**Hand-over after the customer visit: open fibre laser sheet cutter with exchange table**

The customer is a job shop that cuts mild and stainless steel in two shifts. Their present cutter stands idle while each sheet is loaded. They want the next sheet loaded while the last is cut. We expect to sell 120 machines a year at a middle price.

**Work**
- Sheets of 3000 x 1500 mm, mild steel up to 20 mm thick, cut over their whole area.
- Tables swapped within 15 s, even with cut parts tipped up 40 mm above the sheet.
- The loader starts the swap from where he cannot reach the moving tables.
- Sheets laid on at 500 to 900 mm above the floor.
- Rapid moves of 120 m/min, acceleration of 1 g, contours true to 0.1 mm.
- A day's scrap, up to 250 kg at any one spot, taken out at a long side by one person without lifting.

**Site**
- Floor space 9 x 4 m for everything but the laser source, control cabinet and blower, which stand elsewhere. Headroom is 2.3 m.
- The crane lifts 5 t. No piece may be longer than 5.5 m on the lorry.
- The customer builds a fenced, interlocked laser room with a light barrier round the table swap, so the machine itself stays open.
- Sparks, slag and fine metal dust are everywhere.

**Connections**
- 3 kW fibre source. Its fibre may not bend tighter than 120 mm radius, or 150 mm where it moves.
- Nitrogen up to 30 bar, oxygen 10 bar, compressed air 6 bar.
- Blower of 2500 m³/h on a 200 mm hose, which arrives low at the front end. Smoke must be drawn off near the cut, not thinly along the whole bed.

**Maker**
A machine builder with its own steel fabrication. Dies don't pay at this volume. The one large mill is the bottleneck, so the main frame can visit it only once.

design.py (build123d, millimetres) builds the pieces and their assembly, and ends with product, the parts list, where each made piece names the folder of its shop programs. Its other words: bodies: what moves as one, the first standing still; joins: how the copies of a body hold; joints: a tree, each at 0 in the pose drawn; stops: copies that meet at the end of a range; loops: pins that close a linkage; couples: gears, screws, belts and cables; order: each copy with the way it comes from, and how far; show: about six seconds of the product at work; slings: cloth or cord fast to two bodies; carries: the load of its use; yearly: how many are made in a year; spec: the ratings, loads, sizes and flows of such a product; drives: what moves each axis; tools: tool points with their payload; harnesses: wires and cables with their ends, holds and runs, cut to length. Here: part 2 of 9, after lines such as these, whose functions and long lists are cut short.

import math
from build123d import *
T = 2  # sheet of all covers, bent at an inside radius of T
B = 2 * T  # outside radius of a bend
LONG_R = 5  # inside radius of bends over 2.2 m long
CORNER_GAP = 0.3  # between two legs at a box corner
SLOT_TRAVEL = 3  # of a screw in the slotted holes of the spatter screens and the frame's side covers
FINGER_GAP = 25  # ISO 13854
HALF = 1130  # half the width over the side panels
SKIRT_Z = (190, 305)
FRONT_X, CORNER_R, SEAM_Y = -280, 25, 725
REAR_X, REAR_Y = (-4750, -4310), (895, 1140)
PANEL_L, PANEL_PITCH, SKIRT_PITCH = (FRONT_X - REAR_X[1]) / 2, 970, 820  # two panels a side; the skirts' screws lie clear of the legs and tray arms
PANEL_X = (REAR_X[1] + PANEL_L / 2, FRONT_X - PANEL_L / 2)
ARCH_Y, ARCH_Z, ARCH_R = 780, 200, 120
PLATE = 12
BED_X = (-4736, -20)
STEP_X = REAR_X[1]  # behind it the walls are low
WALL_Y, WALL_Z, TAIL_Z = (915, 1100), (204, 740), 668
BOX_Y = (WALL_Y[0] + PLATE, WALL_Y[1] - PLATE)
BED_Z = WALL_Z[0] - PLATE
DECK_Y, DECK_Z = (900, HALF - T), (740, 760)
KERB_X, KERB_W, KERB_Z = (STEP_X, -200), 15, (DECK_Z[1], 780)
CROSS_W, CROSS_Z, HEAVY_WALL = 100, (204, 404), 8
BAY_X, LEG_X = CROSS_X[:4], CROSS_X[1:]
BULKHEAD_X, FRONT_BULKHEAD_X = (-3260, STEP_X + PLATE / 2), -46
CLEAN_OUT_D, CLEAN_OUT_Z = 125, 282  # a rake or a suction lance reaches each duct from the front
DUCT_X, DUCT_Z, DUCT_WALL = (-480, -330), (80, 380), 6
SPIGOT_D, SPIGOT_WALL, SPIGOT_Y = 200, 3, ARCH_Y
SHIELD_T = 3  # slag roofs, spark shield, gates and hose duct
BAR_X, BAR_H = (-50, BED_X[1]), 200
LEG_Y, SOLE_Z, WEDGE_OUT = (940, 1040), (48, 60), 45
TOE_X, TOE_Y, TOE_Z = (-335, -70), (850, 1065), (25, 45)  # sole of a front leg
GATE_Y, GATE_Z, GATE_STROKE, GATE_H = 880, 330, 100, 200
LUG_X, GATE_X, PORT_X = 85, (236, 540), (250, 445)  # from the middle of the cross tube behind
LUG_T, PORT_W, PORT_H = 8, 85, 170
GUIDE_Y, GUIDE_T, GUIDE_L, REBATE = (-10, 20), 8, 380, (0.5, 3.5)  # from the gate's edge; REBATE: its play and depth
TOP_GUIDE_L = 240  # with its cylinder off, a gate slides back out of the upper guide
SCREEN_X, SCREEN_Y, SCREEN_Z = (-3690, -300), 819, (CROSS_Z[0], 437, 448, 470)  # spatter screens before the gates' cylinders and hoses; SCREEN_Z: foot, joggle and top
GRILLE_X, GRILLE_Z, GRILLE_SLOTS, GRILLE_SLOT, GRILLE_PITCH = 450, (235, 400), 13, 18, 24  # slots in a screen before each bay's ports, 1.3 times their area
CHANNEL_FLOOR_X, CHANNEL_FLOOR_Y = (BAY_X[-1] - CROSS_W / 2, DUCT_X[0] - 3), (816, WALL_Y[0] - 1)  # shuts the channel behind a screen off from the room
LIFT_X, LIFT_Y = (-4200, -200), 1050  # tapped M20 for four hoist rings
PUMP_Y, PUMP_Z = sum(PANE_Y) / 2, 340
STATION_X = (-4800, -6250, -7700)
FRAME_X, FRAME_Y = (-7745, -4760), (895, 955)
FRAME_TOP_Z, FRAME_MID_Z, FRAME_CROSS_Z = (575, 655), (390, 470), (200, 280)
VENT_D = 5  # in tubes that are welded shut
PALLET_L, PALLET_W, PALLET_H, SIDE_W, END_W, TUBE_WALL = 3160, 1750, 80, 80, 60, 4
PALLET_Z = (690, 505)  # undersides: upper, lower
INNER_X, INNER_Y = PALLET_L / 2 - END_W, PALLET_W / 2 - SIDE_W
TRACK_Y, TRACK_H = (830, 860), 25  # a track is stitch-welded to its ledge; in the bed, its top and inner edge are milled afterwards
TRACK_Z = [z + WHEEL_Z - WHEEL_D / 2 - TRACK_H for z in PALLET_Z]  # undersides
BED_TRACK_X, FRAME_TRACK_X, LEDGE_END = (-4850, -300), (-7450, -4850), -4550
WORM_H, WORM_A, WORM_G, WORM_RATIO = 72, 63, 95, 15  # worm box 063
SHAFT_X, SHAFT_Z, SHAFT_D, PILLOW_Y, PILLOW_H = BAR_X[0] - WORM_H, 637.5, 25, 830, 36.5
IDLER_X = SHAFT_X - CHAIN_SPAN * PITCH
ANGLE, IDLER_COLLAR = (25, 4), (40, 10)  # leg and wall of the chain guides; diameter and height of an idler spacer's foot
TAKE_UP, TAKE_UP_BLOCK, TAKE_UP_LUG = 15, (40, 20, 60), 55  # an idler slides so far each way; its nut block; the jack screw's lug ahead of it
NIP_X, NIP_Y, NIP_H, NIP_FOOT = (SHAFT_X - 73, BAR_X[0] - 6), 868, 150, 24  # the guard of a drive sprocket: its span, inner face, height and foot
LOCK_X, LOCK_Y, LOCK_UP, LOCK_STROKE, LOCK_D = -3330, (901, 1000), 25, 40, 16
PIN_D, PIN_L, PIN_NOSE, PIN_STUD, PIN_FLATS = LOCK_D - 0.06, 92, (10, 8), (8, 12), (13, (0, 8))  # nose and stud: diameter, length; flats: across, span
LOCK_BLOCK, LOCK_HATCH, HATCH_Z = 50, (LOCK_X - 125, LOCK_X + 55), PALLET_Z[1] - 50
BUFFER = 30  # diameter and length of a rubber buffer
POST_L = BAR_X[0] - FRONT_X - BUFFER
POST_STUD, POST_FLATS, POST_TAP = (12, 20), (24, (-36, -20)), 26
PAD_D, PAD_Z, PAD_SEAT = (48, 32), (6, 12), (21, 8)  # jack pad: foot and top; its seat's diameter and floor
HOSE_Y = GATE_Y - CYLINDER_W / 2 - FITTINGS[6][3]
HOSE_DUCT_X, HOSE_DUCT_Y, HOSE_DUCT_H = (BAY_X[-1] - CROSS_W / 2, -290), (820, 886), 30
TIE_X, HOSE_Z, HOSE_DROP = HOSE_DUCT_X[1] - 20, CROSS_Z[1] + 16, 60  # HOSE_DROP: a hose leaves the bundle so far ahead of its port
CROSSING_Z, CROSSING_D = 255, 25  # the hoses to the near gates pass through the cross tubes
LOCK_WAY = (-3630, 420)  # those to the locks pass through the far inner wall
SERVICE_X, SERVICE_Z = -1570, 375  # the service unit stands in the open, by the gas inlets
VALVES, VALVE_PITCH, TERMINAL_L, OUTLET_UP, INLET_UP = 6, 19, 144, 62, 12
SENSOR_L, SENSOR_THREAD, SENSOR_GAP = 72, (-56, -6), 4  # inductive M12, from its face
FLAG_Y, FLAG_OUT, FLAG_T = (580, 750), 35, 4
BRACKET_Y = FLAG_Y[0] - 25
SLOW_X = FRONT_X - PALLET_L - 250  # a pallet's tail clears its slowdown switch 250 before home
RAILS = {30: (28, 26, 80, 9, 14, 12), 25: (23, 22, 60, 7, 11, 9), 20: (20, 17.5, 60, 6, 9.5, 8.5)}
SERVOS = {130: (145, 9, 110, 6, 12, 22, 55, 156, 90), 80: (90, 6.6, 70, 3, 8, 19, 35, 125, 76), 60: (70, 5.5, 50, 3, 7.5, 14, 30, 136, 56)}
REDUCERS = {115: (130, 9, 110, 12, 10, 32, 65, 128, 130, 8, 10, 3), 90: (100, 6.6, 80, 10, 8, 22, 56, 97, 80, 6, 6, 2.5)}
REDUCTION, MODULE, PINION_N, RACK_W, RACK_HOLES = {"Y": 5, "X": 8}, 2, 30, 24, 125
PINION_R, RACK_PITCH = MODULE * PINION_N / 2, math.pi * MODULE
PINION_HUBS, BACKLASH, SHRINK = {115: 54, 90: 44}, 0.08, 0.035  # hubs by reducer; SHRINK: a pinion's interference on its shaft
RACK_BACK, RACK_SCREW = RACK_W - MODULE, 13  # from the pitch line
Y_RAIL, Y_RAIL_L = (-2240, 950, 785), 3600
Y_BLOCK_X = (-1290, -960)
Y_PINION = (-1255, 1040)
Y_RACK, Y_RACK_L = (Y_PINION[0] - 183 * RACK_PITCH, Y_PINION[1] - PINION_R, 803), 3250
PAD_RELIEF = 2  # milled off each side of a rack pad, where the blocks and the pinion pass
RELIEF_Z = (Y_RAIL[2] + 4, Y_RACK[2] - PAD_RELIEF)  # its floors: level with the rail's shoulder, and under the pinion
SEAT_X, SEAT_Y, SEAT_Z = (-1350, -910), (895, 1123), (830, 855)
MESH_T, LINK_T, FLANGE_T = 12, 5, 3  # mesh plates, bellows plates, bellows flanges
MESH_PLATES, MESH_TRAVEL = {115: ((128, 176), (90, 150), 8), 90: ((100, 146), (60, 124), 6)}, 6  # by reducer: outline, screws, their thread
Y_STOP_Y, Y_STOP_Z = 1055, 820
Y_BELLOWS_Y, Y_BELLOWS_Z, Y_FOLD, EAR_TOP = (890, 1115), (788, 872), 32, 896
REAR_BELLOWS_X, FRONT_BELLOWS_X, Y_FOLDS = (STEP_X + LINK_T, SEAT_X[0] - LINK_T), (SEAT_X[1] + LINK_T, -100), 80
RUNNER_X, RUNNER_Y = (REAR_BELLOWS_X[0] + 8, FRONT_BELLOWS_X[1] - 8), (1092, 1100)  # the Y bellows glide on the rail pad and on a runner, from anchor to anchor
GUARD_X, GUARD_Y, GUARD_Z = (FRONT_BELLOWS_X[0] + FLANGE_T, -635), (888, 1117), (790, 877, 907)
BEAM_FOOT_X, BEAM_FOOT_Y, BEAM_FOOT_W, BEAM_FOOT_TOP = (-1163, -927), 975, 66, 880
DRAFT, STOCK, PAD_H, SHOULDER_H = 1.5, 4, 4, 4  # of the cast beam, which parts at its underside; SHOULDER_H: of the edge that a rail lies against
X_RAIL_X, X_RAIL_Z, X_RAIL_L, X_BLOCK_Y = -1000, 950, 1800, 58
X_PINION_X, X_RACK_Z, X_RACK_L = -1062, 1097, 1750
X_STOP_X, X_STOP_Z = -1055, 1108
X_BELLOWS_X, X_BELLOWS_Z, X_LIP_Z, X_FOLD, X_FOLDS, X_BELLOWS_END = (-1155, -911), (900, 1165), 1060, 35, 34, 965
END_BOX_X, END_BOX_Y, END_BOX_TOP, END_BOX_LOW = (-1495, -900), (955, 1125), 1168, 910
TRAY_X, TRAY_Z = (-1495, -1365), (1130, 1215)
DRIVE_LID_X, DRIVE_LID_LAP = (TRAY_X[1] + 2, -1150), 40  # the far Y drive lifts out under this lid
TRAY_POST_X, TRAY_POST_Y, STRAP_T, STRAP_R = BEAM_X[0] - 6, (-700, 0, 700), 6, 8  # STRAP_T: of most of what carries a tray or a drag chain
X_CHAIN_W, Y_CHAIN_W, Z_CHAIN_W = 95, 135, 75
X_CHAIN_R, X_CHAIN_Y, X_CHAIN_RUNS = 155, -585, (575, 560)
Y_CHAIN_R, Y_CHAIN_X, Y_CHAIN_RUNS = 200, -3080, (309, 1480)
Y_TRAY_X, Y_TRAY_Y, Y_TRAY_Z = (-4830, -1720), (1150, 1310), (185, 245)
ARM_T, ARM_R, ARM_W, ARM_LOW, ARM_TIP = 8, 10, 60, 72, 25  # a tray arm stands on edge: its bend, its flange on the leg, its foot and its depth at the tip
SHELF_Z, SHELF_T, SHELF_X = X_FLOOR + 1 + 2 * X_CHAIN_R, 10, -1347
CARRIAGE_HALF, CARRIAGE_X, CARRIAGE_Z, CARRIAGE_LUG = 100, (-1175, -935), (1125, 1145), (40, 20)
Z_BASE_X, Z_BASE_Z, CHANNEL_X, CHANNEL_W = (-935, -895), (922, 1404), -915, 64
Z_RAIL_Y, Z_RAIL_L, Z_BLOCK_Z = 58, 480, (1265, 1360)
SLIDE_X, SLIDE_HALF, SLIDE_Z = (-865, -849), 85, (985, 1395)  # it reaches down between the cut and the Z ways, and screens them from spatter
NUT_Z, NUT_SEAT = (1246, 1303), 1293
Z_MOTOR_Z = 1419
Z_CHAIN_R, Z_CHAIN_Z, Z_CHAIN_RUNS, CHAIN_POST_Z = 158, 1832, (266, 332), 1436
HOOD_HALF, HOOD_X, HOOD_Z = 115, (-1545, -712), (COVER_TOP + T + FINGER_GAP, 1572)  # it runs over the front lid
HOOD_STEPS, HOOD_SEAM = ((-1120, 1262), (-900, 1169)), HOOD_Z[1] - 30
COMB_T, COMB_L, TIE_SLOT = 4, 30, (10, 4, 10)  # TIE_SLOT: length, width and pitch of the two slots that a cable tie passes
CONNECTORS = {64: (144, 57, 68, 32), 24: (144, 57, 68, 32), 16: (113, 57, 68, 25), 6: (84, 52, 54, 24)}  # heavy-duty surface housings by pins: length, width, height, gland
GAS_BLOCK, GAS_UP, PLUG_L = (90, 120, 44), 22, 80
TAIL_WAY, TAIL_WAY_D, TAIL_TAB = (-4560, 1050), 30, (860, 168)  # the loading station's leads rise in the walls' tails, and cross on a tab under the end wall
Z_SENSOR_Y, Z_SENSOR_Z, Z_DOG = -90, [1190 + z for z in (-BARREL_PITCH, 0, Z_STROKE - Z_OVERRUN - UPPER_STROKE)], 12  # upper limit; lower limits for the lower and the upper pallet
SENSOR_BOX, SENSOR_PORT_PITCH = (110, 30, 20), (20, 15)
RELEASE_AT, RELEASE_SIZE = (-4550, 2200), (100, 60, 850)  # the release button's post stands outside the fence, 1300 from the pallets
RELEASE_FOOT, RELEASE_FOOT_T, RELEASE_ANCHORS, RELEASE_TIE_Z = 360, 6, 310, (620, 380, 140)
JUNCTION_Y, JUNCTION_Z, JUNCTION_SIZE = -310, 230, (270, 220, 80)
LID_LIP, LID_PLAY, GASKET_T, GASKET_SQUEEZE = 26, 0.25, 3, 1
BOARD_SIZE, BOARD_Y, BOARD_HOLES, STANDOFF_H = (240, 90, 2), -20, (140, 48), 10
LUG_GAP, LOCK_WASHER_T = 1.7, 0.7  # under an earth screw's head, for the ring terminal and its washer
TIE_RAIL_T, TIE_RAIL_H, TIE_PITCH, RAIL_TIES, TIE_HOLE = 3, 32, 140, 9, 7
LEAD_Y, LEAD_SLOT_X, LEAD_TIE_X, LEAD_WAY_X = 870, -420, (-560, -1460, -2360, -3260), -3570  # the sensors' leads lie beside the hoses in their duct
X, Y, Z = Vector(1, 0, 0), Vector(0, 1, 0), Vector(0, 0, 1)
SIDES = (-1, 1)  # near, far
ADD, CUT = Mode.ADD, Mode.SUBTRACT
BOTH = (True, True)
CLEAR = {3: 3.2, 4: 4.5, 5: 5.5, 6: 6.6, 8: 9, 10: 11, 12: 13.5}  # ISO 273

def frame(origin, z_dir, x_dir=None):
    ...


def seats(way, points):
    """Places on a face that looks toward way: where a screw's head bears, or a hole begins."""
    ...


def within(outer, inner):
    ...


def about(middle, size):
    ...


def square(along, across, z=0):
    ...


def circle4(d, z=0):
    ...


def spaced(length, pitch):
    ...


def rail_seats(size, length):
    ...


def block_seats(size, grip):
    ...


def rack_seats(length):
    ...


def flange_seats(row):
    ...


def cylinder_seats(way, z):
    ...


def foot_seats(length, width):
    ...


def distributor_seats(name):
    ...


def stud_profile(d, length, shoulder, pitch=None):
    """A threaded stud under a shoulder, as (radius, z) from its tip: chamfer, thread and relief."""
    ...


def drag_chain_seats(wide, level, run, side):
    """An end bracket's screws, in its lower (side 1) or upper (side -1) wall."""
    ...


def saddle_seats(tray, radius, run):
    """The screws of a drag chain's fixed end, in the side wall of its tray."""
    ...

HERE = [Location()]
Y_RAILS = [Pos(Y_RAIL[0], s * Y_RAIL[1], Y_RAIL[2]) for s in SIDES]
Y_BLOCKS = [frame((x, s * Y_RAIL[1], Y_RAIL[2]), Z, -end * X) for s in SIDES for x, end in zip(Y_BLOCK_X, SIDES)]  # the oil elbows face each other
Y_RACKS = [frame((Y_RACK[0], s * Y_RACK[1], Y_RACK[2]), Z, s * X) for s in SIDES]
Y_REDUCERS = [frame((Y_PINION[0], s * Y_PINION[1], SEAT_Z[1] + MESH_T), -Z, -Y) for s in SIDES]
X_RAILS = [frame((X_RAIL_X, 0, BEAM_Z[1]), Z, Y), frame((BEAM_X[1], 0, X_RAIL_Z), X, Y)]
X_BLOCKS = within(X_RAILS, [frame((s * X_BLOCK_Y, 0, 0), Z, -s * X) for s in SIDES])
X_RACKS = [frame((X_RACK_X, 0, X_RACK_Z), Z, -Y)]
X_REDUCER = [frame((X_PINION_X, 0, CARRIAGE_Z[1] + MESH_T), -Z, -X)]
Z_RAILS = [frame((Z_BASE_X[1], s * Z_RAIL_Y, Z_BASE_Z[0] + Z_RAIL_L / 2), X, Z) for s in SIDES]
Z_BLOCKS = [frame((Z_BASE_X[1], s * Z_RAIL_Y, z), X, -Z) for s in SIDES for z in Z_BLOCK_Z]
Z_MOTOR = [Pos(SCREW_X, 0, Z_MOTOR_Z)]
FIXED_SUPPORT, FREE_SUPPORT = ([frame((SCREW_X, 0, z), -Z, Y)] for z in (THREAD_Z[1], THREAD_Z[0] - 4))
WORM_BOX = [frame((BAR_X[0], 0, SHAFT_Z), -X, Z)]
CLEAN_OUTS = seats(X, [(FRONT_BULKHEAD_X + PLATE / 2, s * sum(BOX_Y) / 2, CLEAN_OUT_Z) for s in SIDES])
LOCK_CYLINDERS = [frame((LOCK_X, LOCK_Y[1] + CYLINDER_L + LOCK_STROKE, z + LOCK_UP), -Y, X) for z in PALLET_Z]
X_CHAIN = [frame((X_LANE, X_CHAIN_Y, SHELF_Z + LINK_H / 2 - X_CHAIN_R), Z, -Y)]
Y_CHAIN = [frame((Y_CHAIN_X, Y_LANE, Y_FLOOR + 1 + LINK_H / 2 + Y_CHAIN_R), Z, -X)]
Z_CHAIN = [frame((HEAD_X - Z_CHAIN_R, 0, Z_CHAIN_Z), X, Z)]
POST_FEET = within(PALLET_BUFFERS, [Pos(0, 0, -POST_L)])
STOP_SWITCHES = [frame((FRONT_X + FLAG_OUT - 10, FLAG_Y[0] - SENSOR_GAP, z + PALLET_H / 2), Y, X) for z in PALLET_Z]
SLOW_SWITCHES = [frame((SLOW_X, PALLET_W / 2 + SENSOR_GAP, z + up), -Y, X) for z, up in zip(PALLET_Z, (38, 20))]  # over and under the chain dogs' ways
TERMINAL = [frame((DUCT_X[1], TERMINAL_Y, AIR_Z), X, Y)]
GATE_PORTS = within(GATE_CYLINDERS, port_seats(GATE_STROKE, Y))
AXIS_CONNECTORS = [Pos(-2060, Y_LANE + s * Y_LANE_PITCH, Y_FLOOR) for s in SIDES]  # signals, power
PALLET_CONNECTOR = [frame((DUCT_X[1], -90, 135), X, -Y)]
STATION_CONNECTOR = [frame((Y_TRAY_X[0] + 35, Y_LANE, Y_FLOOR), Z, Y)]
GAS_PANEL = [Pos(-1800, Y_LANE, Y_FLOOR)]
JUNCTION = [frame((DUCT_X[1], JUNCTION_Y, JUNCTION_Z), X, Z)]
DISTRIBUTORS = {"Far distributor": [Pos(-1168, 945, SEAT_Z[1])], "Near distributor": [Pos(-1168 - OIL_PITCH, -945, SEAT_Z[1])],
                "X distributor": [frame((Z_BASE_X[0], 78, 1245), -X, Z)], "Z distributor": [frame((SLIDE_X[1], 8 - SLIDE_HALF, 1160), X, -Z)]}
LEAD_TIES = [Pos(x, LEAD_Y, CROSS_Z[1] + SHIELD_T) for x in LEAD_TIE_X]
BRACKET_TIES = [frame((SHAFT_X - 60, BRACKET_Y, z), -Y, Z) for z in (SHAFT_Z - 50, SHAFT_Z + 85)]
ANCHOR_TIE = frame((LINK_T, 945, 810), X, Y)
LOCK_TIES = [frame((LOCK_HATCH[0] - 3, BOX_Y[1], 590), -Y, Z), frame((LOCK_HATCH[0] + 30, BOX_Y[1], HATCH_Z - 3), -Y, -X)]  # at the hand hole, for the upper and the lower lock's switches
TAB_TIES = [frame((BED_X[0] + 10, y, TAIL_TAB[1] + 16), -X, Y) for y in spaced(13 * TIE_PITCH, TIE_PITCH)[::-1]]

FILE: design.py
FLOOR_TIE = frame((TAIL_WAY[0] - 80, TAIL_WAY[1] - 10, BED_Z), -Z, X)
TAIL_TIE = frame((IDLER_X + 143, BOX_Y[1], SHAFT_Z - 80), -Y, -Z)  # at the hand hole to the take-up
RELEASE_TIES = [frame((0, RELEASE_SIZE[1] / 2 - T, z), -Y, -Z) for z in RELEASE_TIE_Z]

# Rows of screws: each places the screws, and drills the pieces that they join
Y_RAIL_SCREWS = within(Y_RAILS, rail_seats(30, Y_RAIL_L))
Y_RACK_SCREWS = within(Y_RACKS, rack_seats(Y_RACK_L))
Y_BLOCK_SCREWS = within(Y_BLOCKS, block_seats(30, 16))
Y_MESH_SCREWS = within(Y_REDUCERS, seats(-Z, square(*MESH_PLATES[115][1])))
Y_JACK_SCREWS = [frame((Y_PINION[0] + x, s * (Y_PINION[1] + 80), SEAT_Z[1] + 6), s * Y) for s in SIDES for x in (-65, 45)]
Y_REDUCER_SCREWS = within(Y_REDUCERS, flange_seats(REDUCERS[115]))
BEAM_SCREWS = seats(Z, [(x, s * y, BEAM_FOOT_TOP) for s in SIDES for x in (BEAM_FOOT_X[0] + 20, BEAM_FOOT_X[1] - 20) for y in (1000, 1075)])
X_RAIL_SCREWS = within(X_RAILS, rail_seats(25, X_RAIL_L))
X_RACK_SCREWS = within(X_RACKS, rack_seats(X_RACK_L))
X_BLOCK_SCREWS = within(X_BLOCKS, block_seats(25, 13))
X_MESH_SCREWS = within(X_REDUCER, seats(-Z, square(*MESH_PLATES[90][1])))
X_REDUCER_SCREWS = within(X_REDUCER, flange_seats(REDUCERS[90]))
Z_BASE_SCREWS = seats(X, [(CHANNEL_X - 9, y, sum(CARRIAGE_Z) / 2) for y in (-88, -20, 20, 88)])
Z_RAIL_SCREWS = within(Z_RAILS, rail_seats(20, Z_RAIL_L))
Z_BLOCK_SCREWS = within(Z_BLOCKS, block_seats(20, 10.5))
SUPPORT_SEATS = (seats(Y, [(s * 23, 10, z) for s in SIDES for z in (-8, -21)]), seats(Y, [(s * 23, 10, 0) for s in SIDES]))  # BK 12, BF 12
SUPPORT_SCREWS = within(FIXED_SUPPORT, SUPPORT_SEATS[0]) + within(FREE_SUPPORT, SUPPORT_SEATS[1])
NUT_SEATS = seats(Z, [*circle4(38, 10), (0, -19, 10), (0, 19, 10)])  # ball nut 16
NUT_HOUSING_SCREWS = seats(X, [(SLIDE_X[0] + 9, s * 22, NUT_SEAT - z) for s in SIDES for z in (10, 30)])
MOTOR_PLATE_SCREWS = seats(Z, [(CHANNEL_X, s * 48, Z_MOTOR_Z) for s in SIDES])
Z_MOTOR_SCREWS = within(Z_MOTOR, seats(Z, circle4(SERVOS[60][0], SERVOS[60][4])))
HEAD_SCREWS = seats(X, [(SLIDE_X[1] + 10, s * 56, z) for s in SIDES for z in (1120, 1190)])
MAST_SCREWS = seats(X, [(SLIDE_X[1] + STRAP_T, s * 16, 1365) for s in SIDES])
CHAIN_POST_SCREWS = seats(-X, [(Z_BASE_X[0] - STRAP_T, s * 20, 1380) for s in SIDES])
TRAY_POST_SEATS = seats(-X, [(TRAY_POST_X - STRAP_T, 0, z) for z in (980, 1020)])
TRAY_POST_SCREWS = within([Pos(0, y, 0) for y in TRAY_POST_Y], TRAY_POST_SEATS)
X_CHAIN_SEATS = drag_chain_seats(X_CHAIN_W, X_CHAIN_R, X_CHAIN_RUNS[1], 1)
Y_CHAIN_SEATS = drag_chain_seats(Y_CHAIN_W, Y_CHAIN_R, Y_CHAIN_RUNS[1], -1)
Z_CHAIN_SEATS, Z_END_SEATS = (drag_chain_seats(Z_CHAIN_W, s * Z_CHAIN_R, run, s) for s, run in zip(SIDES, Z_CHAIN_RUNS))
X_END_SEATS, Y_END_SEATS = saddle_seats(TRAY_X, X_CHAIN_R, X_CHAIN_RUNS[0]), saddle_seats(Y_TRAY_Y, Y_CHAIN_R, Y_CHAIN_RUNS[0])
X_CHAIN_SCREWS, Y_CHAIN_SCREWS, Z_CHAIN_SCREWS = within(X_CHAIN, X_CHAIN_SEATS), within(Y_CHAIN, Y_CHAIN_SEATS), within(Z_CHAIN, Z_CHAIN_SEATS)
X_END_SCREWS, Y_END_SCREWS, Z_END_SCREWS = within(X_CHAIN, X_END_SEATS), within(Y_CHAIN, Y_END_SEATS), within(Z_CHAIN, Z_END_SEATS)
HOOD_SCREWS = [frame((CHANNEL_X, s * HOOD_HALF, 1325), s * Y) for s in SIDES] + seats(Z, [(CARRIAGE_X[0] + 18, s * 60, CARRIAGE_Z[1] + T) for s in SIDES])
HOOD_SIDE_SCREWS = seats(Y, [(sum(HOOD_X) / 2 + x, HOOD_HALF, HOOD_SEAM + 10) for x in (-380, 0, 380)])
HINGE_SEATS = [seats(-Y, [(way * 13, 3, s * 14) for s in SIDES]) for way in SIDES]  # hood's leaf, door's leaf
CATCH_SEATS = seats(-Y, [(0, -3, s * 24) for s in SIDES])
END_BOX_SCREWS = [frame((x, s * END_BOX_Y[1], 839), s * Y) for s in SIDES for x in (-1180, -1130)]
STAY_SCREWS = within(END_BOX_SCREWS[2:], [Pos(0, 0, STRAP_T)])
DRIVE_LID_SCREWS = seats(Y, [(x, END_BOX_Y[1] + T, END_BOX_TOP - 26) for x in about(sum(DRIVE_LID_X) / 2, 150)])
SHELF_SCREWS = seats(-Y, [(SHELF_X - x, -HOOD_HALF, SHELF_Z - SHELF_T / 2) for x in (8, 28)])
LINK_SCREWS = [frame((x + way * LINK_T, s * y, 840), way * X) for s in SIDES for x, way in zip(SEAT_X, SIDES) for y in (950, 1015)]
EAR_Y, EAR_Z = about(sum(Y_BELLOWS_Y) / 2, 160), 886
Y_BELLOWS_BED_SCREWS = [frame((x + way * FLANGE_T, s * y, EAR_Z), way * X) for s in SIDES for x, way in ((REAR_BELLOWS_X[0], 1), (FRONT_BELLOWS_X[1], -1)) for y in EAR_Y]
Y_BELLOWS_SCREWS = seats(-X, [(REAR_BELLOWS_X[1] - FLANGE_T, s * y, EAR_Z) for s in SIDES for y in EAR_Y])
GUARD_SCREWS = seats(X, [(GUARD_X[0] + T, s * y, EAR_Z) for s in SIDES for y in EAR_Y])
X_EARS = ((X_BELLOWS_X[0] - 10, 1135), (X_BELLOWS_X[1] + 9, 1000), (X_BELLOWS_X[1] - 11, X_BELLOWS_Z[0] - 9))  # behind, in front, below
X_BELLOWS_SCREWS = [frame((x, s * (CARRIAGE_HALF + FLANGE_T), z), s * Y) for s in SIDES for x, z in X_EARS[:2]]
X_BELLOWS_END_SCREWS = [frame((x, s * (X_BELLOWS_END - FLANGE_T), z), -s * Y) for s in SIDES for x, z in X_EARS[::2]]
X_END_PLATE_SCREWS = [frame((X_STOP_X + x, s * (X_BELLOWS_END + LINK_T), X_STOP_Z), s * Y) for s in SIDES for x in (-13, 13)]
FRAME_BOLTS = seats(-X, [(FRAME_X[1], s * 868, z) for s in SIDES for z in (320, 405)])
WORM_SEATS = [Pos(p) for p in square(100, 85, 8)]
PILLOW_SEATS = [Pos(s * 52.5, 0, 15) for s in SIDES]
GRUB_SEATS = [Pos(0, -14.8, PILLOW_H + SHAFT_D / 2 + 6)]
LUG_SEATS = cylinder_seats(-Z, -LUG_T)
SCREEN_SCREWS = [frame((x, s * (TRACK_Y[0] - T), TRACK_Z[1] - PLATE / 2), -s * Y) for s in SIDES for x in (-3100, -850)]
CHANNEL_FLOOR_SCREWS = seats(-Z, [(x, s * sum(CHANNEL_FLOOR_Y) / 2, CROSS_Z[0] - T) for s in SIDES for x in (BAY_X[0], BAY_X[2], BAY_X[3])])
ARM_SEATS = seats(Y, [(0, LEG_Y[1] + ARM_T, z) for z in (95, 160)])
LOCK_SCREWS = within(LOCK_CYLINDERS, cylinder_seats(-Z, 0))
PUMP_SCREWS = seats(X, [(DUCT_X[1] + 6, y, PUMP_Z) for y in about(PUMP_Y, 197)])
SERVICE_SEATS = seats(-Y, [(0, -4, s * 24) for s in SIDES])
TERMINAL_SEATS = [Pos(s * (TERMINAL_L / 2 - 7), s * 22, 2 * INLET_UP) for s in SIDES]
BRACKET_SCREWS = seats(-X, [(BAR_X[0] - FLAG_T, BRACKET_Y + 30, SHAFT_Z + s * 60) for s in SIDES])
TRAY_UNIT_SCREWS = within(AXIS_CONNECTORS, foot_seats(*CONNECTORS[24][:2])) + within(GAS_PANEL, foot_seats(*GAS_BLOCK[:2]))
TRAY_UNIT_SCREWS += within(STATION_CONNECTOR, foot_seats(*CONNECTORS[16][:2]))
CONNECTOR_SCREWS = within(PALLET_CONNECTOR, foot_seats(*CONNECTORS[6][:2]))
IDLER_GUARD_SCREWS = seats(Z, [(x, s * 950, TAIL_Z + PLATE + T) for s in SIDES for x in (-4710, -4350)])
SPROCKET_GUARD_SCREWS = [frame((NIP_X[0] + 20, s * (WALL_Y[0] - T), z), -s * Y) for s in SIDES for z in about(SHAFT_Z, NIP_H + NIP_FOOT)]
JACK_SCREWS = seats(Z, [(x, s * (TOE_Y[1] - 22), TOE_Z[1] + 3) for s in SIDES for x in (TOE_X[0] + 22, TOE_X[1] - 22)])
PANEL_HOLES, SKIRT_HOLES = ([x + k * pitch for x in PANEL_X for k in (-1, 0, 1)] for pitch in (PANEL_PITCH, SKIRT_PITCH))
DECK_MID = sum(DECK_Z) / 2
PANEL_SCREWS = [frame((x, s * HALF, sum(KERB_Z) / 2), s * Y) for s in SIDES for x in (*PANEL_HOLES, -245)]
CORNER_SCREWS = seats(X, [(0, s * 940, DECK_MID) for s in SIDES])
SKIRT_SCREWS = seats(-Z, [(x, s * 1075, SKIRT_Z[0]) for s in SIDES for x in (-4400, *SKIRT_HOLES, -240)])
FRONT_SEAM_SCREWS = seats(Z, [(-11, y, SKIRT_Z[1] + T) for y in (-1010, -300, 300, 1010)])
REAR_COVER_SCREWS = seats(-X, [(REAR_X[0], s * 1050, z) for s in SIDES for z in (300, 620)])
FRAME_COVER_SCREWS = [frame((STATION_X[1] + x, s * (FRAME_Y[1] + T), 640), s * Y) for s in SIDES for x in (-1350, 0, 1350)]
FRAME_COVER_SCREWS += seats(-Z, [(x, s * 935, FRAME_CROSS_Z[0] - T) for s in SIDES for x in STATION_X])
END_COVER_SCREWS = [frame((FRAME_X[0] + 22, y, z), way * Z) for z, way in ((FRAME_TOP_Z[1] + T, 1), (FRAME_CROSS_Z[0] - T, -1)) for y in (-650, 650)]
Z_DOG_SCREWS = seats(-Y, [(SLIDE_X[0] + Z_DOG / 2, -SLIDE_HALF - Z_DOG, z) for z in (1226, 1360)])
HUB_SEATS = [Pos(x, 0, SENSOR_BOX[2]) for x in about(0, SENSOR_BOX[0] - 20)]
DISTRIBUTOR_SCREWS = {name: within(place, distributor_seats(name)) for name, place in DISTRIBUTORS.items()}
JUNCTION_SEATS = [Pos(p) for p in square(JUNCTION_SIZE[0] - 30, JUNCTION_SIZE[1] - 44, T)]
BOARD_SEATS = [Pos(p) for p in square(*BOARD_HOLES, BOARD_SIZE[2])]
STANDOFFS = within([Pos(0, BOARD_Y, -BOARD_SIZE[2])], BOARD_SEATS)
LID_SEATS = [frame((x, s * (JUNCTION_SIZE[1] / 2 + LID_PLAY + T), JUNCTION_SIZE[2] - 12), s * Y) for s in SIDES for x in about(0, 180)]
BULKHEAD_SEATS = [Pos(p) for p in square(130, 32, 4)]
BED_EARTH = seats(X, [(DUCT_X[1] + LUG_GAP, -480, 115)])
TRAY_EARTH = seats(Y, [(SERVICE_X + 20, Y_TRAY_Y[0] + LUG_GAP, 220)])
GANTRY_EARTH, CARRIAGE_EARTH = [Pos(Y_BLOCK_X[0], Y_RAIL[1], SEAT_Z[1] + LUG_GAP)], [Pos(CHANNEL_X, 82, Z_BASE_Z[1] + LUG_GAP)]


# Features. Each works on the part that is being built.
def block(xs, ys, zs, mode=ADD):
    with Locations((sum(xs) / 2, sum(ys) / 2, sum(zs) / 2)):
        Box(*(abs(b - a) for a, b in (xs, ys, zs)), mode=mode)


def rod(places, d, span, mode=ADD):
    with Locations(*within(places, [Pos(0, 0, sum(span) / 2)])):
        Cylinder(d / 2, abs(span[1] - span[0]), mode=mode)


def drill(places, d, depth):
    rod(places, d, (-depth, 0), CUT)


def counterbore(places, thread, grip, above):
    drill(places, CLEAR[thread], grip)
    rod(places, {5: 10, 6: 11, 8: 15, 12: 20}[thread], (0, above), CUT)


def plane_at(axis, at):
    """The sketch plane across an axis; its coordinates are (y, z), (x, z) or (x, y)."""
    return Plane.YZ.offset(at) if axis == X else Plane.XZ.offset(-at) if axis == Y else Plane.XY.offset(at)


def prism(axis, points, span, mode=ADD):
    """An outline extruded along an axis; a third number rounds that corner."""
    turn = sum(a[0] * b[1] - a[1] * b[0] for a, b in zip(points, [*points[1:], points[0]]))
    with BuildSketch(plane_at(axis, span[0])) as outline:
        Polygon(*[p[:2] for p in (points if turn > 0 else points[::-1])], align=None)
        for u, v, radius in (p for p in points if len(p) == 3):
            fillet(outline.vertices().sort_by_distance((u, v, 0))[0], radius)
    extrude(outline.sketch, amount=span[1] - span[0], dir=axis, mode=mode)


def oblong(us, vs, *radius):
    return [(us[0], vs[0], *radius), (us[1], vs[0], *radius), (us[1], vs[1], *radius), (us[0], vs[1], *radius)]


def boss(xs, ys, zs, radius=10, mode=ADD):
    """A cast block that narrows with the draft from its first height to its second."""
    with BuildSketch(Plane.XY.offset(zs[0])) as foot:
        with Locations((sum(xs) / 2, sum(ys) / 2)):
            RectangleRounded(abs(xs[1] - xs[0]), abs(ys[1] - ys[0]), radius)
    extrude(foot.sketch, amount=zs[1] - zs[0], taper=DRAFT, mode=mode)


def tube(axis, us, vs, span, wall):
    """A hollow section to EN 10219."""
    prism(axis, oblong(us, vs, 2 * wall), span)
    prism(axis, oblong((us[0] + wall, us[1] - wall), (vs[0] + wall, vs[1] - wall), wall), span, CUT)


def bent(axis, points, span, t=T):
    """A strip with parallel bends: points run along one face, and the metal lies to their left. A third number is that bend's inside radius."""
    path = [Vector(*p[:2]) for p in points]
    ways = [(b - a).normalized() for a, b in zip(path, path[1:])]
    lefts = [Z.cross(way) for way in ways]
    face, back = [tuple(path[0])[:2]], [tuple(path[0] + lefts[0] * t)[:2]]
    for k in range(1, len(path) - 1):
        radius = points[k][2] if len(points[k]) == 3 else t
        outside = ways[k - 1].cross(ways[k]).Z > 0
        corner = path[k] + (lefts[k - 1] + lefts[k]) * (t / (1 + lefts[k - 1].dot(lefts[k])))
        face.append((path[k].X, path[k].Y, radius + t * outside))
        back.append((corner.X, corner.Y, radius + t * (not outside)))
    prism(axis, [*face, tuple(path[-1])[:2], tuple(path[-1] + lefts[-1] * t)[:2], *back[::-1]], span)


def flange(start, end, back, way, length, closed=(False, False)):
    """A square bend along the outer corner start to end, and its leg toward way; the sheet that it leaves lies toward back and ends B short of the corner.
    At a closed end the leg runs on past the bend to meet its neighbour in a box corner."""
    along = Vector(end) - Vector(start)
    before, past = ((B + 1 - T - CORNER_GAP) * shut for shut in closed)
    with BuildSketch(Plane(origin=start, x_dir=back, z_dir=back.cross(way))) as bend:
        with Locations((B, B)):
            Circle(B)
            Circle(B - T, mode=CUT)
        Rectangle(B, B, align=Align.MIN, mode=Mode.INTERSECT)
    extrude(bend.sketch, amount=along.length, dir=along.normalized())
    with BuildSketch(Plane(origin=Vector(start) - along.normalized() * before, x_dir=back, z_dir=back.cross(way))) as leg:
        with Locations((0, B)):
            Rectangle(T, length - B, align=Align.MIN)
    extrude(leg.sketch, amount=before + along.length + past, dir=along.normalized())


def turned(points, mode=ADD):
    """A profile of (radius, z), revolved about z."""
    with BuildSketch(Plane.XZ) as section:
        Polygon(*points, align=None)
    revolve(section.sketch, axis=Axis.Z, mode=mode)


def hexagon(flats, span, mode=ADD):
    r = flats / math.sqrt(3)
    prism(Z, [(r * math.cos(k * math.pi / 3), r * math.sin(k * math.pi / 3)) for k in range(6)], span, mode)


def slots(places, length, width, depth):
    with BuildSketch(*[Plane(p) for p in places]) as outline:
        SlotOverall(length, width)
    extrude(outline.sketch, amount=-depth, mode=CUT)


def screw_slots(places, thread, datum):
    """A long sheet's screw holes on the far side: a round one, the datum, places it; the others are slotted along x."""
    holes = [frame(p.position, Plane(p).z_dir, X) for p in places if p.position.Y > 0]
    drill([holes.pop(datum)], CLEAR[thread], T)
    slots(holes, CLEAR[thread] + SLOT_TRAVEL, CLEAR[thread], T)


def tie_slots(places, t):
    length, width, pitch = TIE_SLOT
    more = max(t - width, 0)
    slots(within(places, [Pos(0, s * (pitch + more) / 2, 0) for s in SIDES]), max(length, 2 * more), width + more, t)


def tie_holes(places, t):
    drill(within(places, [Pos(0, TIE_HOLE, 0)]), TIE_HOLE, t)


def open_box(size, face, way):
    """An open box about the z axis, folded from one blank; its outer face lies at that height, and its legs point along way."""
    (x0, x1), (y0, y1) = about(0, size[0]), about(0, size[1])
    block((x0 + B, x1 - B), (y0 + B, y1 - B), (face, face + way.Z * T))
    for x, back in ((x0, X), (x1, -X)):
        flange((x, y0 + B + 1, face), (x, y1 - B - 1, face), back, way, size[2], BOTH)
    for y, back in ((y0, Y), (y1, -Y)):
        flange((x0 + B + 1, y, face), (x1 - B - 1, y, face), back, way, size[2], BOTH)


def spur_gear(count, span):
    """Involute teeth of 20 degrees; the first points along x."""
    angle, pitch_r = math.radians(20), MODULE * count / 2
    base, root, tip = pitch_r * math.cos(angle), pitch_r - 1.25 * MODULE, pitch_r + MODULE

    def flank(r, side, k):
        pressure = math.acos(base / max(r, base))
        half = (RACK_PITCH / 2 - BACKLASH) / (2 * pitch_r) + math.tan(angle) - angle - math.tan(pressure) + pressure
        turn = 2 * math.pi * k / count + side * half
        return (r * math.cos(turn), r * math.sin(turn))

    with BuildSketch(Plane.XY.offset(span[0])) as outline:
        with BuildLine():
            for k in range(count):
                for side in SIDES:
                    Line(flank(root, side, k), flank(base, side, k))
                    Spline(*[flank(base + (tip - base) * (n / 5) ** 2, side, k) for n in range(6)])
                ThreePointArc(flank(tip, -1, k), flank(tip, 0, k), flank(tip, 1, k))
                ThreePointArc(flank(root, 1, k), flank(root, 0, k + 0.5), flank(root, -1, k + 1))
        make_face()
    extrude(outline.sketch, amount=span[1] - span[0])


def bar(xs, ys, zs):
    with BuildPart() as piece:
        block(xs, ys, zs)
    return piece.part


def section(axis, us, vs, span, wall=TUBE_WALL, vent=None):
    """A sawn tube; one that is welded shut has a vent in the middle of the face that looks toward vent."""
    with BuildPart() as piece:
        tube(axis, us, vs, span, wall)
        if vent is not None:
            drill(seats(vent, [piece.faces().sort_by(Axis((0, 0, 0), vent))[-1].center()]), VENT_D, wall)
    return piece.part


def ring(outside, bore, span):
    with BuildPart() as piece:
        rod(HERE, outside, span)
        if bore:
            rod(HERE, bore, span, CUT)
    return piece.part


def near(far_piece):
    with BuildPart() as piece:
        mirror(far_piece, about=Plane.XZ)
    return piece.part


# Bed weldment
def wall_plate(ys):
    prism(Y, [(BED_X[0], WALL_Z[0]), (BED_X[1], WALL_Z[0]), (BED_X[1], WALL_Z[1]), (STEP_X, WALL_Z[1]), (STEP_X, TAIL_Z), (BED_X[0], TAIL_Z)], ys)


def make_near_inner_wall():
    ys = (WALL_Y[0], BOX_Y[0])
    with BuildPart() as wall:
        wall_plate(ys)
        for x in (bay + port for bay in BAY_X for port in PORT_X):  # fume ports
            prism(Y, oblong((x, x + PORT_W), about(GATE_Z, PORT_H), 10), ys, CUT)
        prism(Y, oblong((DUCT_X[0] + 8, DUCT_X[1] - 8), (WALL_Z[0] + 14, DUCT_Z[1] - 8), 10), ys, CUT)  # into the cross duct
        slots([frame((IDLER_X, ys[1], SHAFT_Z), Y, X)], 17 + 2 * TAKE_UP, 17, PLATE)  # the idler's bolt slides here
        drill(SPROCKET_GUARD_SCREWS, 6, T + PLATE)
    return wall.part


def make_far_inner_wall():
    with BuildPart() as wall:
        add(make_near_inner_wall())
        for z in PALLET_Z:  # the lock blocks pass through
            block(about(LOCK_X, LOCK_BLOCK + 0.4), WALL_Y, about(z + LOCK_UP + 0.2, LOCK_BLOCK + 0.4), CUT)
        drill(seats(Y, [(x, BOX_Y[0], LOCK_WAY[1]) for x in (LOCK_WAY[0], LEAD_WAY_X)]), 30, PLATE)
        drill(SLOW_SWITCHES, 12, SENSOR_L)  # sensor M12 x 1
    return wall.part

def make_near_outer_wall():
    with BuildPart() as wall:
        wall_plate((BOX_Y[1], WALL_Y[1]))
        prism(Y, oblong((IDLER_X - 40, IDLER_X + 140), (SHAFT_Z - 110, WALL_Z[1]), 20), WALL_Y, CUT)  # hand hole to the chain's take-up
        tie_holes([TAIL_TIE], PLATE)
    return wall.part


def make_far_outer_wall():
    with BuildPart() as wall:
        add(make_near_outer_wall())
        for xs in (LOCK_HATCH, about(SLOW_X, 140)):  # hand holes to the lock cylinders and the slowdown switches
            prism(Y, oblong(xs, (HATCH_Z, WALL_Z[1] + 30), 20), WALL_Y, CUT)
        tie_holes(LOCK_TIES, PLATE)
    return wall.part


def make_wall_floor():
    with BuildPart() as floor:
        block(BED_X, WALL_Y, (BED_Z, WALL_Z[0]))
        drill(SKIRT_SCREWS, 6, T + PLATE)
        slots([Pos(TAIL_WAY[0] - 10, TAIL_WAY[1] - 10, WALL_Z[0])], 90, TAIL_WAY_D, PLATE)
        tie_slots([FLOOR_TIE], PLATE)
    return floor.part


def make_wall_deck():
    with BuildPart() as deck:
        prism(Z, [(STEP_X, DECK_Y[0]), (-T, DECK_Y[0]), (-T, DECK_Y[1], CORNER_R + 5), (STEP_X, DECK_Y[1])], DECK_Z)
        drill(CORNER_SCREWS, 6, 17)
        rod([Pos(x, LIFT_Y, 0) for x in LIFT_X], 20, DECK_Z, CUT)
    return deck.part


def make_deck_kerb():
    with BuildPart() as kerb:  # carries the cladding, and keeps the rack's oil on the deck
        block(KERB_X, (DECK_Y[1] - KERB_W, DECK_Y[1]), KERB_Z)
        drill(PANEL_SCREWS, 6, T + KERB_W)
    return kerb.part


def make_bulkhead():
    return bar(about(0, PLATE), BOX_Y, WALL_Z)


def make_front_bulkhead():
    with BuildPart() as bulkhead:
        block(about(FRONT_BULKHEAD_X, PLATE), BOX_Y, WALL_Z)
        drill(CLEAN_OUTS, CLEAN_OUT_D, PLATE)
    return bulkhead.part


def make_wall_rib():
    with BuildPart() as rib:
        add(make_bulkhead())
        prism(X, oblong((BOX_Y[0] + 25, BOX_Y[1] - 25), (0, WALL_Z[1] - 120), 40), about(0, PLATE), CUT)  # the fume passes, and no sill holds the dust
    return rib.part


def make_tail_plate():
    with BuildPart() as plate:
        prism(X, [(WALL_Y[0], BED_Z), (WALL_Y[1], BED_Z), (WALL_Y[1], TAIL_Z + PLATE), (WALL_Y[0], TAIL_Z + PLATE), (WALL_Y[0], 440), (840, 440), (840, 285), (WALL_Y[0], 285)], (BED_X[0] - PLATE, BED_X[0]))
        drill(FRAME_BOLTS, 12, 2 * PLATE)
        drill(REAR_COVER_SCREWS, 6, T + PLATE)
    return plate.part


def make_tail_cap():
    with BuildPart() as cap:
        block((BED_X[0], STEP_X), WALL_Y, (TAIL_Z, TAIL_Z + PLATE))
        drill(IDLER_GUARD_SCREWS, 6, T + PLATE)
        drill([Pos(*TAIL_WAY, TAIL_Z + PLATE)], TAIL_WAY_D, PLATE)
    return cap.part


def make_end_wall():
    with BuildPart() as wall:  # closes the fume chamber under the lower pallet's way
        half = [TAIL_TAB, (TAIL_TAB[0], WALL_Z[0]), (WALL_Y[0], WALL_Z[0]), (WALL_Y[0], 445), (INNER_Y, 445), (INNER_Y, PALLET_Z[1] - FINGER_GAP)]
        prism(X, half + [(-y, z) for y, z in half[::-1]], (BED_X[0] + 10, BED_X[0] + 16))
        tie_slots(TAB_TIES, 6)
    return wall.part


def make_cross_tube():
    with BuildPart() as cross:
        tube(Y, about(0, CROSS_W), CROSS_Z, about(0, 2 * WALL_Y[0]), HEAVY_WALL)
        drill(seats(X, [(CROSS_W / 2, s * HOSE_Y, CROSSING_Z) for s in SIDES]), CROSSING_D, HEAVY_WALL)
        drill(seats(-Z, [(0, s * sum(CHANNEL_FLOOR_Y) / 2, CROSS_Z[0]) for s in SIDES]), 6, HEAVY_WALL)
    return cross.part


def make_cylinder_lug():
    with BuildPart() as lug:
        prism(Z, [(-28, -28), (WALL_Y[0] - GATE_Y, -60), (WALL_Y[0] - GATE_Y, 60), (-28, 28)], (-LUG_T, 0))
        drill(LUG_SEATS, CLEAR[6], LUG_T)  # ISO 21287, bore 32
    return lug.part


def make_cross_duct():
    with BuildPart() as duct:
        tube(Y, DUCT_X, DUCT_Z, about(0, 2 * WALL_Y[0]), DUCT_WALL)
        drill(seats(X, [(DUCT_X[1], SPIGOT_Y, ARCH_Z)]), SPIGOT_D - 2 * SPIGOT_WALL, DUCT_WALL)
        drill(PUMP_SCREWS + BED_EARTH, 6, 14)
        drill(within(TERMINAL, TERMINAL_SEATS) + CONNECTOR_SCREWS + within(JUNCTION, JUNCTION_SEATS), 5, 40)
    return duct.part


def make_duct_cap():
    return bar(DUCT_X, (WALL_Y[0], WALL_Y[0] + 6), (DUCT_Z[0], BED_Z))


def make_exhaust_spigot():
    return ring(SPIGOT_D, SPIGOT_D - 2 * SPIGOT_WALL, (0, 220))  # takes a 200 mm hose, which leaves through the arch


def make_front_bar():
    with BuildPart() as front:
        block(BAR_X, about(0, 2 * WALL_Y[0]), about(SHAFT_Z, BAR_H))
        drill(within(WORM_BOX, WORM_SEATS), 8, 40)  # feet of worm box 063
        drill(POST_FEET, 12, 30)
        drill(BRACKET_SCREWS, 8, 40)
    return front.part


def make_bearing_pad():
    with BuildPart() as pad:
        block(about(0, 150), about(0, 50), (PILLOW_H - WORM_H, 0))
        drill(PILLOW_SEATS, 10, 40)  # UCP 205
    return pad.part


def spanner_flats(across, span):
    for s in SIDES:
        block((s * across / 2, s * across), about(0, 2 * across), span, CUT)


def make_buffer_post():
    r = BUFFER / 2
    with BuildPart() as post:
        turned([*stud_profile(*POST_STUD, -POST_L), (r - 1, -POST_L), (r, 1 - POST_L), (r, -1), (r - 1, 0), (0, 0)])
        drill(HERE, 8, POST_TAP)
        spanner_flats(*POST_FLATS)
    return post.part


def make_far_rail_pad():
    _, y, z = Y_RAIL
    edge = y + RAILS[30][0] / 2  # the shoulder that rail 30 lies against
    with BuildPart() as pad:
        prism(X, [(y - 25, DECK_Z[1]), (y + 25, DECK_Z[1]), (y + 25, z + 4), (edge, z + 4), (edge, z), (y - 25, z)], RUNNER_X)
        drill(Y_RAIL_SCREWS, 8, 32)
    return pad.part


def make_near_rail_pad():
    return near(make_far_rail_pad())


def make_bellows_runner():
    return bar(RUNNER_X, RUNNER_Y, (DECK_Z[1], Y_RAIL[2]))


def make_rack_pad():
    x, y, z = Y_RACK
    edge, span = y - RACK_BACK, about(x, Y_RACK_L)
    inner, outer = edge - 7, y - 4
    with BuildPart() as pad:
        prism(X, [(inner, DECK_Z[1]), (outer, DECK_Z[1]), (outer, z), (edge, z), (edge, z + 4), (inner, z + 4)], span)
        block(span, (inner, inner + PAD_RELIEF), (RELIEF_Z[0], z + 4), CUT)
        block(span, (outer - PAD_RELIEF, outer), (RELIEF_Z[1], z), CUT)
        drill(Y_RACK_SCREWS, 6, 36)
    return pad.part


def make_stop_block():
    with BuildPart() as stop:
        block((DECK_Z[1] - Y_STOP_Z, 16), about(0, 50), (-30, 0))
        drill(HERE, 8, 30)
    return stop.part


def make_bellows_anchor():
    with BuildPart() as plate:
        block((0, LINK_T), (DECK_Y[0], sum(Y_BELLOWS_Y) - DECK_Y[0]), (DECK_Z[1], EAR_TOP))
        drill(seats(X, [(LINK_T, y, EAR_Z) for y in EAR_Y]), 5, LINK_T)
        tie_slots([ANCHOR_TIE], LINK_T)
    return plate.part


def ledge(xs, wall):
    return bar(xs, (TRACK_Y[0], wall), (-PLATE, 0))


def make_bed_ledge():
    return ledge((LEDGE_END, BED_TRACK_X[1]), WALL_Y[0])


def make_lower_bed_ledge():
    with BuildPart() as lower:
        add(make_bed_ledge())
        drill(within([Pos(0, 0, -TRACK_Z[1])], SCREEN_SCREWS), 6, 17)
    return lower.part


def make_chain_guide():
    leg, wall = ANGLE
    with BuildPart() as angle:  # the rollers run on its upright leg, which keeps the chain up on the dogs over their whole travel
        prism(X, [(0, -leg), (0, wall - leg), (wall - leg, wall - leg), (wall - leg, 0), (-leg, 0), (-leg, -leg)], about(0, 4300))
    return angle.part


def make_slag_roof():
    half = [(220, SKIRT_Z[0]), (CROSS_W / 2, 350), (CROSS_W / 2, 420)]
    with BuildPart() as roof:
        bent(Y, [*[(-x, z) for x, z in half], (0, 480), *half[::-1]], about(0, 1630), SHIELD_T)
    return roof.part


def make_spark_shield():
    with BuildPart() as shield:
        bent(Y, [(DUCT_X[0] - 50, DUCT_Z[1]), (DUCT_X[0] + 40, DUCT_Z[1]), (FRONT_X - 10, 490)], about(0, 1630), SHIELD_T)
    return shield.part


def make_hose_duct():
    (y0, y1), low = HOSE_DUCT_Y, CROSS_Z[1]
    with BuildPart() as duct:  # lies on the cross tubes, where the lower ledge roofs it
        bent(X, [(y0, low + HOSE_DUCT_H), (y0, low, LONG_R), (y1, low, LONG_R), (y1, low + HOSE_DUCT_H)], HOSE_DUCT_X, SHIELD_T)
        slots([Pos(port.position.X + HOSE_DROP / 3, HOSE_Y, low + SHIELD_T) for port in GATE_PORTS[:2 * len(BAY_X)]], 64, 12, SHIELD_T)  # a hose drops to each port
        slots([Pos(LEAD_SLOT_X, LEAD_Y - 6, low + SHIELD_T)], 110, 16, SHIELD_T)  # the leads come up here
        tie_slots([Pos(TIE_X, HOSE_Y, low + SHIELD_T), *within(LEAD_TIES, [Pos(0, -5, 0)])], SHIELD_T)
    return duct.part


def rebated_strip(length):
    (y0, y1), (play, depth) = GUIDE_Y, REBATE
    with BuildPart() as strip:
        prism(X, [(play, 0), (y1, 0), (y1, GUIDE_T), (y0, GUIDE_T), (y0, depth), (play, depth)], about(0, length))
    return strip.part


def make_gate_rail():
    return rebated_strip(GUIDE_L)  # welded under the ports; the gate stands in its rebate


def make_gate_guide():
    return rebated_strip(TOP_GUIDE_L)


def make_far_spatter_screen():
    foot, knee, lip, top = SCREEN_Z
    with BuildPart() as screen:  # straddles the cross tubes, and closes against the lower ledge and the channel's floor
        bent(X, [(SCREEN_Y, foot), (SCREEN_Y, knee, LONG_R), (TRACK_Y[0], lip, LONG_R), (TRACK_Y[0], top)], SCREEN_X)
        for x in BAY_X:
            prism(Y, oblong(about(x, CROSS_W + 6), (0, CROSS_Z[1]), 10), (0, WALL_Y[0]), CUT)
        grilles = [x + GRILLE_X + step for x in BAY_X for step in spaced(GRILLE_SLOTS * GRILLE_PITCH, GRILLE_PITCH)]
        slots([frame((x, SCREEN_Y, sum(GRILLE_Z) / 2), Y, Z) for x in grilles], GRILLE_Z[1] - GRILLE_Z[0], GRILLE_SLOT, T)
        prism(Y, oblong((DUCT_X[0] - 3, 0), (0, CROSS_Z[1] + 8), 10), (0, WALL_Y[0]), CUT)  # the cross duct and the leads on it pass
        screw_slots(SCREEN_SCREWS, 6, datum=0)
    return screen.part


def make_near_spatter_screen():
    return near(make_far_spatter_screen())


def make_channel_floor():
    (y0, y1), low, top = CHANNEL_FLOOR_Y, SKIRT_Z[0], CROSS_Z[0]
    with BuildPart() as floor:  # screwed under the cross tubes; it comes off for the gates' cylinders and hoses
        bent(X, [(y1, low), (y1, top, LONG_R), (y0, top, LONG_R), (y0, low)], CHANNEL_FLOOR_X)
        drill(CHANNEL_FLOOR_SCREWS, CLEAR[6], T)
    return floor.part


def make_fume_gate():
    y = WALL_Y[0] - 0.2
    with BuildPart() as gate:
        bent(Z, [(GATE_X[1], y), (GATE_X[0], y), (GATE_X[0], GATE_Y - 20)], about(0, GATE_H), SHIELD_T)
        for s in SIDES:  # the lug passes between the guides
            block((GATE_X[0], GATE_X[0] + 8), (GATE_Y - 20, y), (s * 30, s * GATE_H), CUT)
        prism(Y, oblong((PORT_X[1] - GATE_STROKE, PORT_X[1] - GATE_STROKE + PORT_W), about(0, PORT_H), 10), (y - SHIELD_T, y), CUT)
        drill(seats(-X, [(GATE_X[0], GATE_Y, 0)]), CLEAR[8], SHIELD_T)
    return gate.part


def make_lock_block():
    with BuildPart() as guide:
        block(about(0, LOCK_BLOCK), about(0, LOCK_BLOCK), (0, LOCK_Y[1] - WALL_Y[0]))
        rod(HERE, LOCK_D, (0, LOCK_Y[1] - LOCK_Y[0]), CUT)
        drill(cylinder_seats(-Z, 0), 5, 22)
    return guide.part


def make_lock_pin():
    with BuildPart() as pin:
        turned([*stud_profile(*PIN_STUD, 0), (PIN_D / 2, 0), (PIN_D / 2, PIN_L - PIN_NOSE[1]), (PIN_NOSE[0] / 2, PIN_L), (0, PIN_L)])
        spanner_flats(*PIN_FLATS)
    return pin.part


def make_switch_bracket():
    zs = (PALLET_Z[1] + 20, PALLET_Z[0] + PALLET_H - 20)
    with BuildPart() as bracket:  # carries both stop switches, and straddles the cross shaft
        bent(Z, [(STOP_SWITCHES[0].position.X - 15, BRACKET_Y), (BAR_X[0], BRACKET_Y), (BAR_X[0], BRACKET_Y + 48)], zs, FLAG_T)
        prism(Y, oblong((SHAFT_X - 25, 0), about(SHAFT_Z, 50), 20), (BRACKET_Y, BRACKET_Y + 48), CUT)
        drill(STOP_SWITCHES, 12, SENSOR_L)  # sensor M12 x 1
        drill(BRACKET_SCREWS, CLEAR[8], FLAG_T)
        tie_slots(BRACKET_TIES, FLAG_T)
    return bracket.part


# Legs
def make_bed_leg():
    with BuildPart() as leg:
        tube(Z, about(0, 150), LEG_Y, (SOLE_Z[1], BED_Z), HEAVY_WALL)
        drill(ARM_SEATS, 8, ARM_T + HEAVY_WALL)
    return leg.part


def make_leg_sole():
    return bar(about(0, 120), about(0, 170), SOLE_Z)


def front_leg(inner):
    return section(Z, about(sum(TOE_X) / 2, 250), (inner, TOE_Y[0] + 165), (TOE_Z[1], BED_Z), HEAVY_WALL, vent=-Y)


def make_front_leg():
    return front_leg(TOE_Y[0] + 15)


def make_far_front_leg():
    return front_leg(WALL_Y[0])  # leaves 35 round the spigot for the hose and its clamp


def make_front_sole():
    with BuildPart() as sole:
        prism(Z, oblong(TOE_X, TOE_Y, 10), TOE_Z)
        drill(JACK_SCREWS, 20, 30)
    return sole.part


def make_jack_pad():
    with BuildPart() as pad:
        turned([(0, 0), (PAD_D[0] / 2, 0), *[(d / 2, z) for d, z in zip(PAD_D, PAD_Z)], (0, PAD_Z[1])])
        rod(HERE, PAD_SEAT[0], (PAD_SEAT[1], PAD_Z[1]), CUT)
    return pad.part


# Tracks and loading frame
def track(xs):
    return bar(xs, about(0, TRACK_Y[1] - TRACK_Y[0]), (0, TRACK_H))


def make_bed_track():
    return track(BED_TRACK_X)


def make_frame_track():
    return track(FRAME_TRACK_X)


def make_frame_ledge():
    return ledge((FRAME_TRACK_X[0], FRAME_X[1]), FRAME_Y[0])


def make_frame_top_tube():
    with BuildPart() as top:
        tube(X, FRAME_Y, FRAME_TOP_Z, about(STATION_X[1], 2 * (STATION_X[1] - FRAME_X[0])), TUBE_WALL)
        drill(FRAME_COVER_SCREWS, 4, 8)
    return top.part


def make_frame_side_tube():
    return section(X, FRAME_Y, FRAME_MID_Z, (40, STATION_X[0] - STATION_X[1] - 40), vent=-Z)


def make_frame_post():
    return section(Z, about(0, 80), FRAME_Y, (FRAME_CROSS_Z[1], FRAME_TOP_Z[0]), vent=Y)


def make_frame_cross_tube():
    with BuildPart() as cross:
        tube(Y, about(STATION_X[2], 80), FRAME_CROSS_Z, about(0, 2 * FRAME_Y[1]), TUBE_WALL)
        drill(FRAME_COVER_SCREWS + END_COVER_SCREWS, 4, 8)
    return cross.part


def make_frame_end_tube():
    with BuildPart() as end:
        tube(Y, (FRAME_X[0], FRAME_X[0] + 40), FRAME_TOP_Z, about(0, 2 * FRAME_Y[0]), TUBE_WALL)
        drill(END_COVER_SCREWS, 4, 8)
    return end.part


def make_frame_leg():
    return section(Z, about(0, 80), about(0, 80), (SOLE_Z[1], FRAME_CROSS_Z[0]), vent=-X)
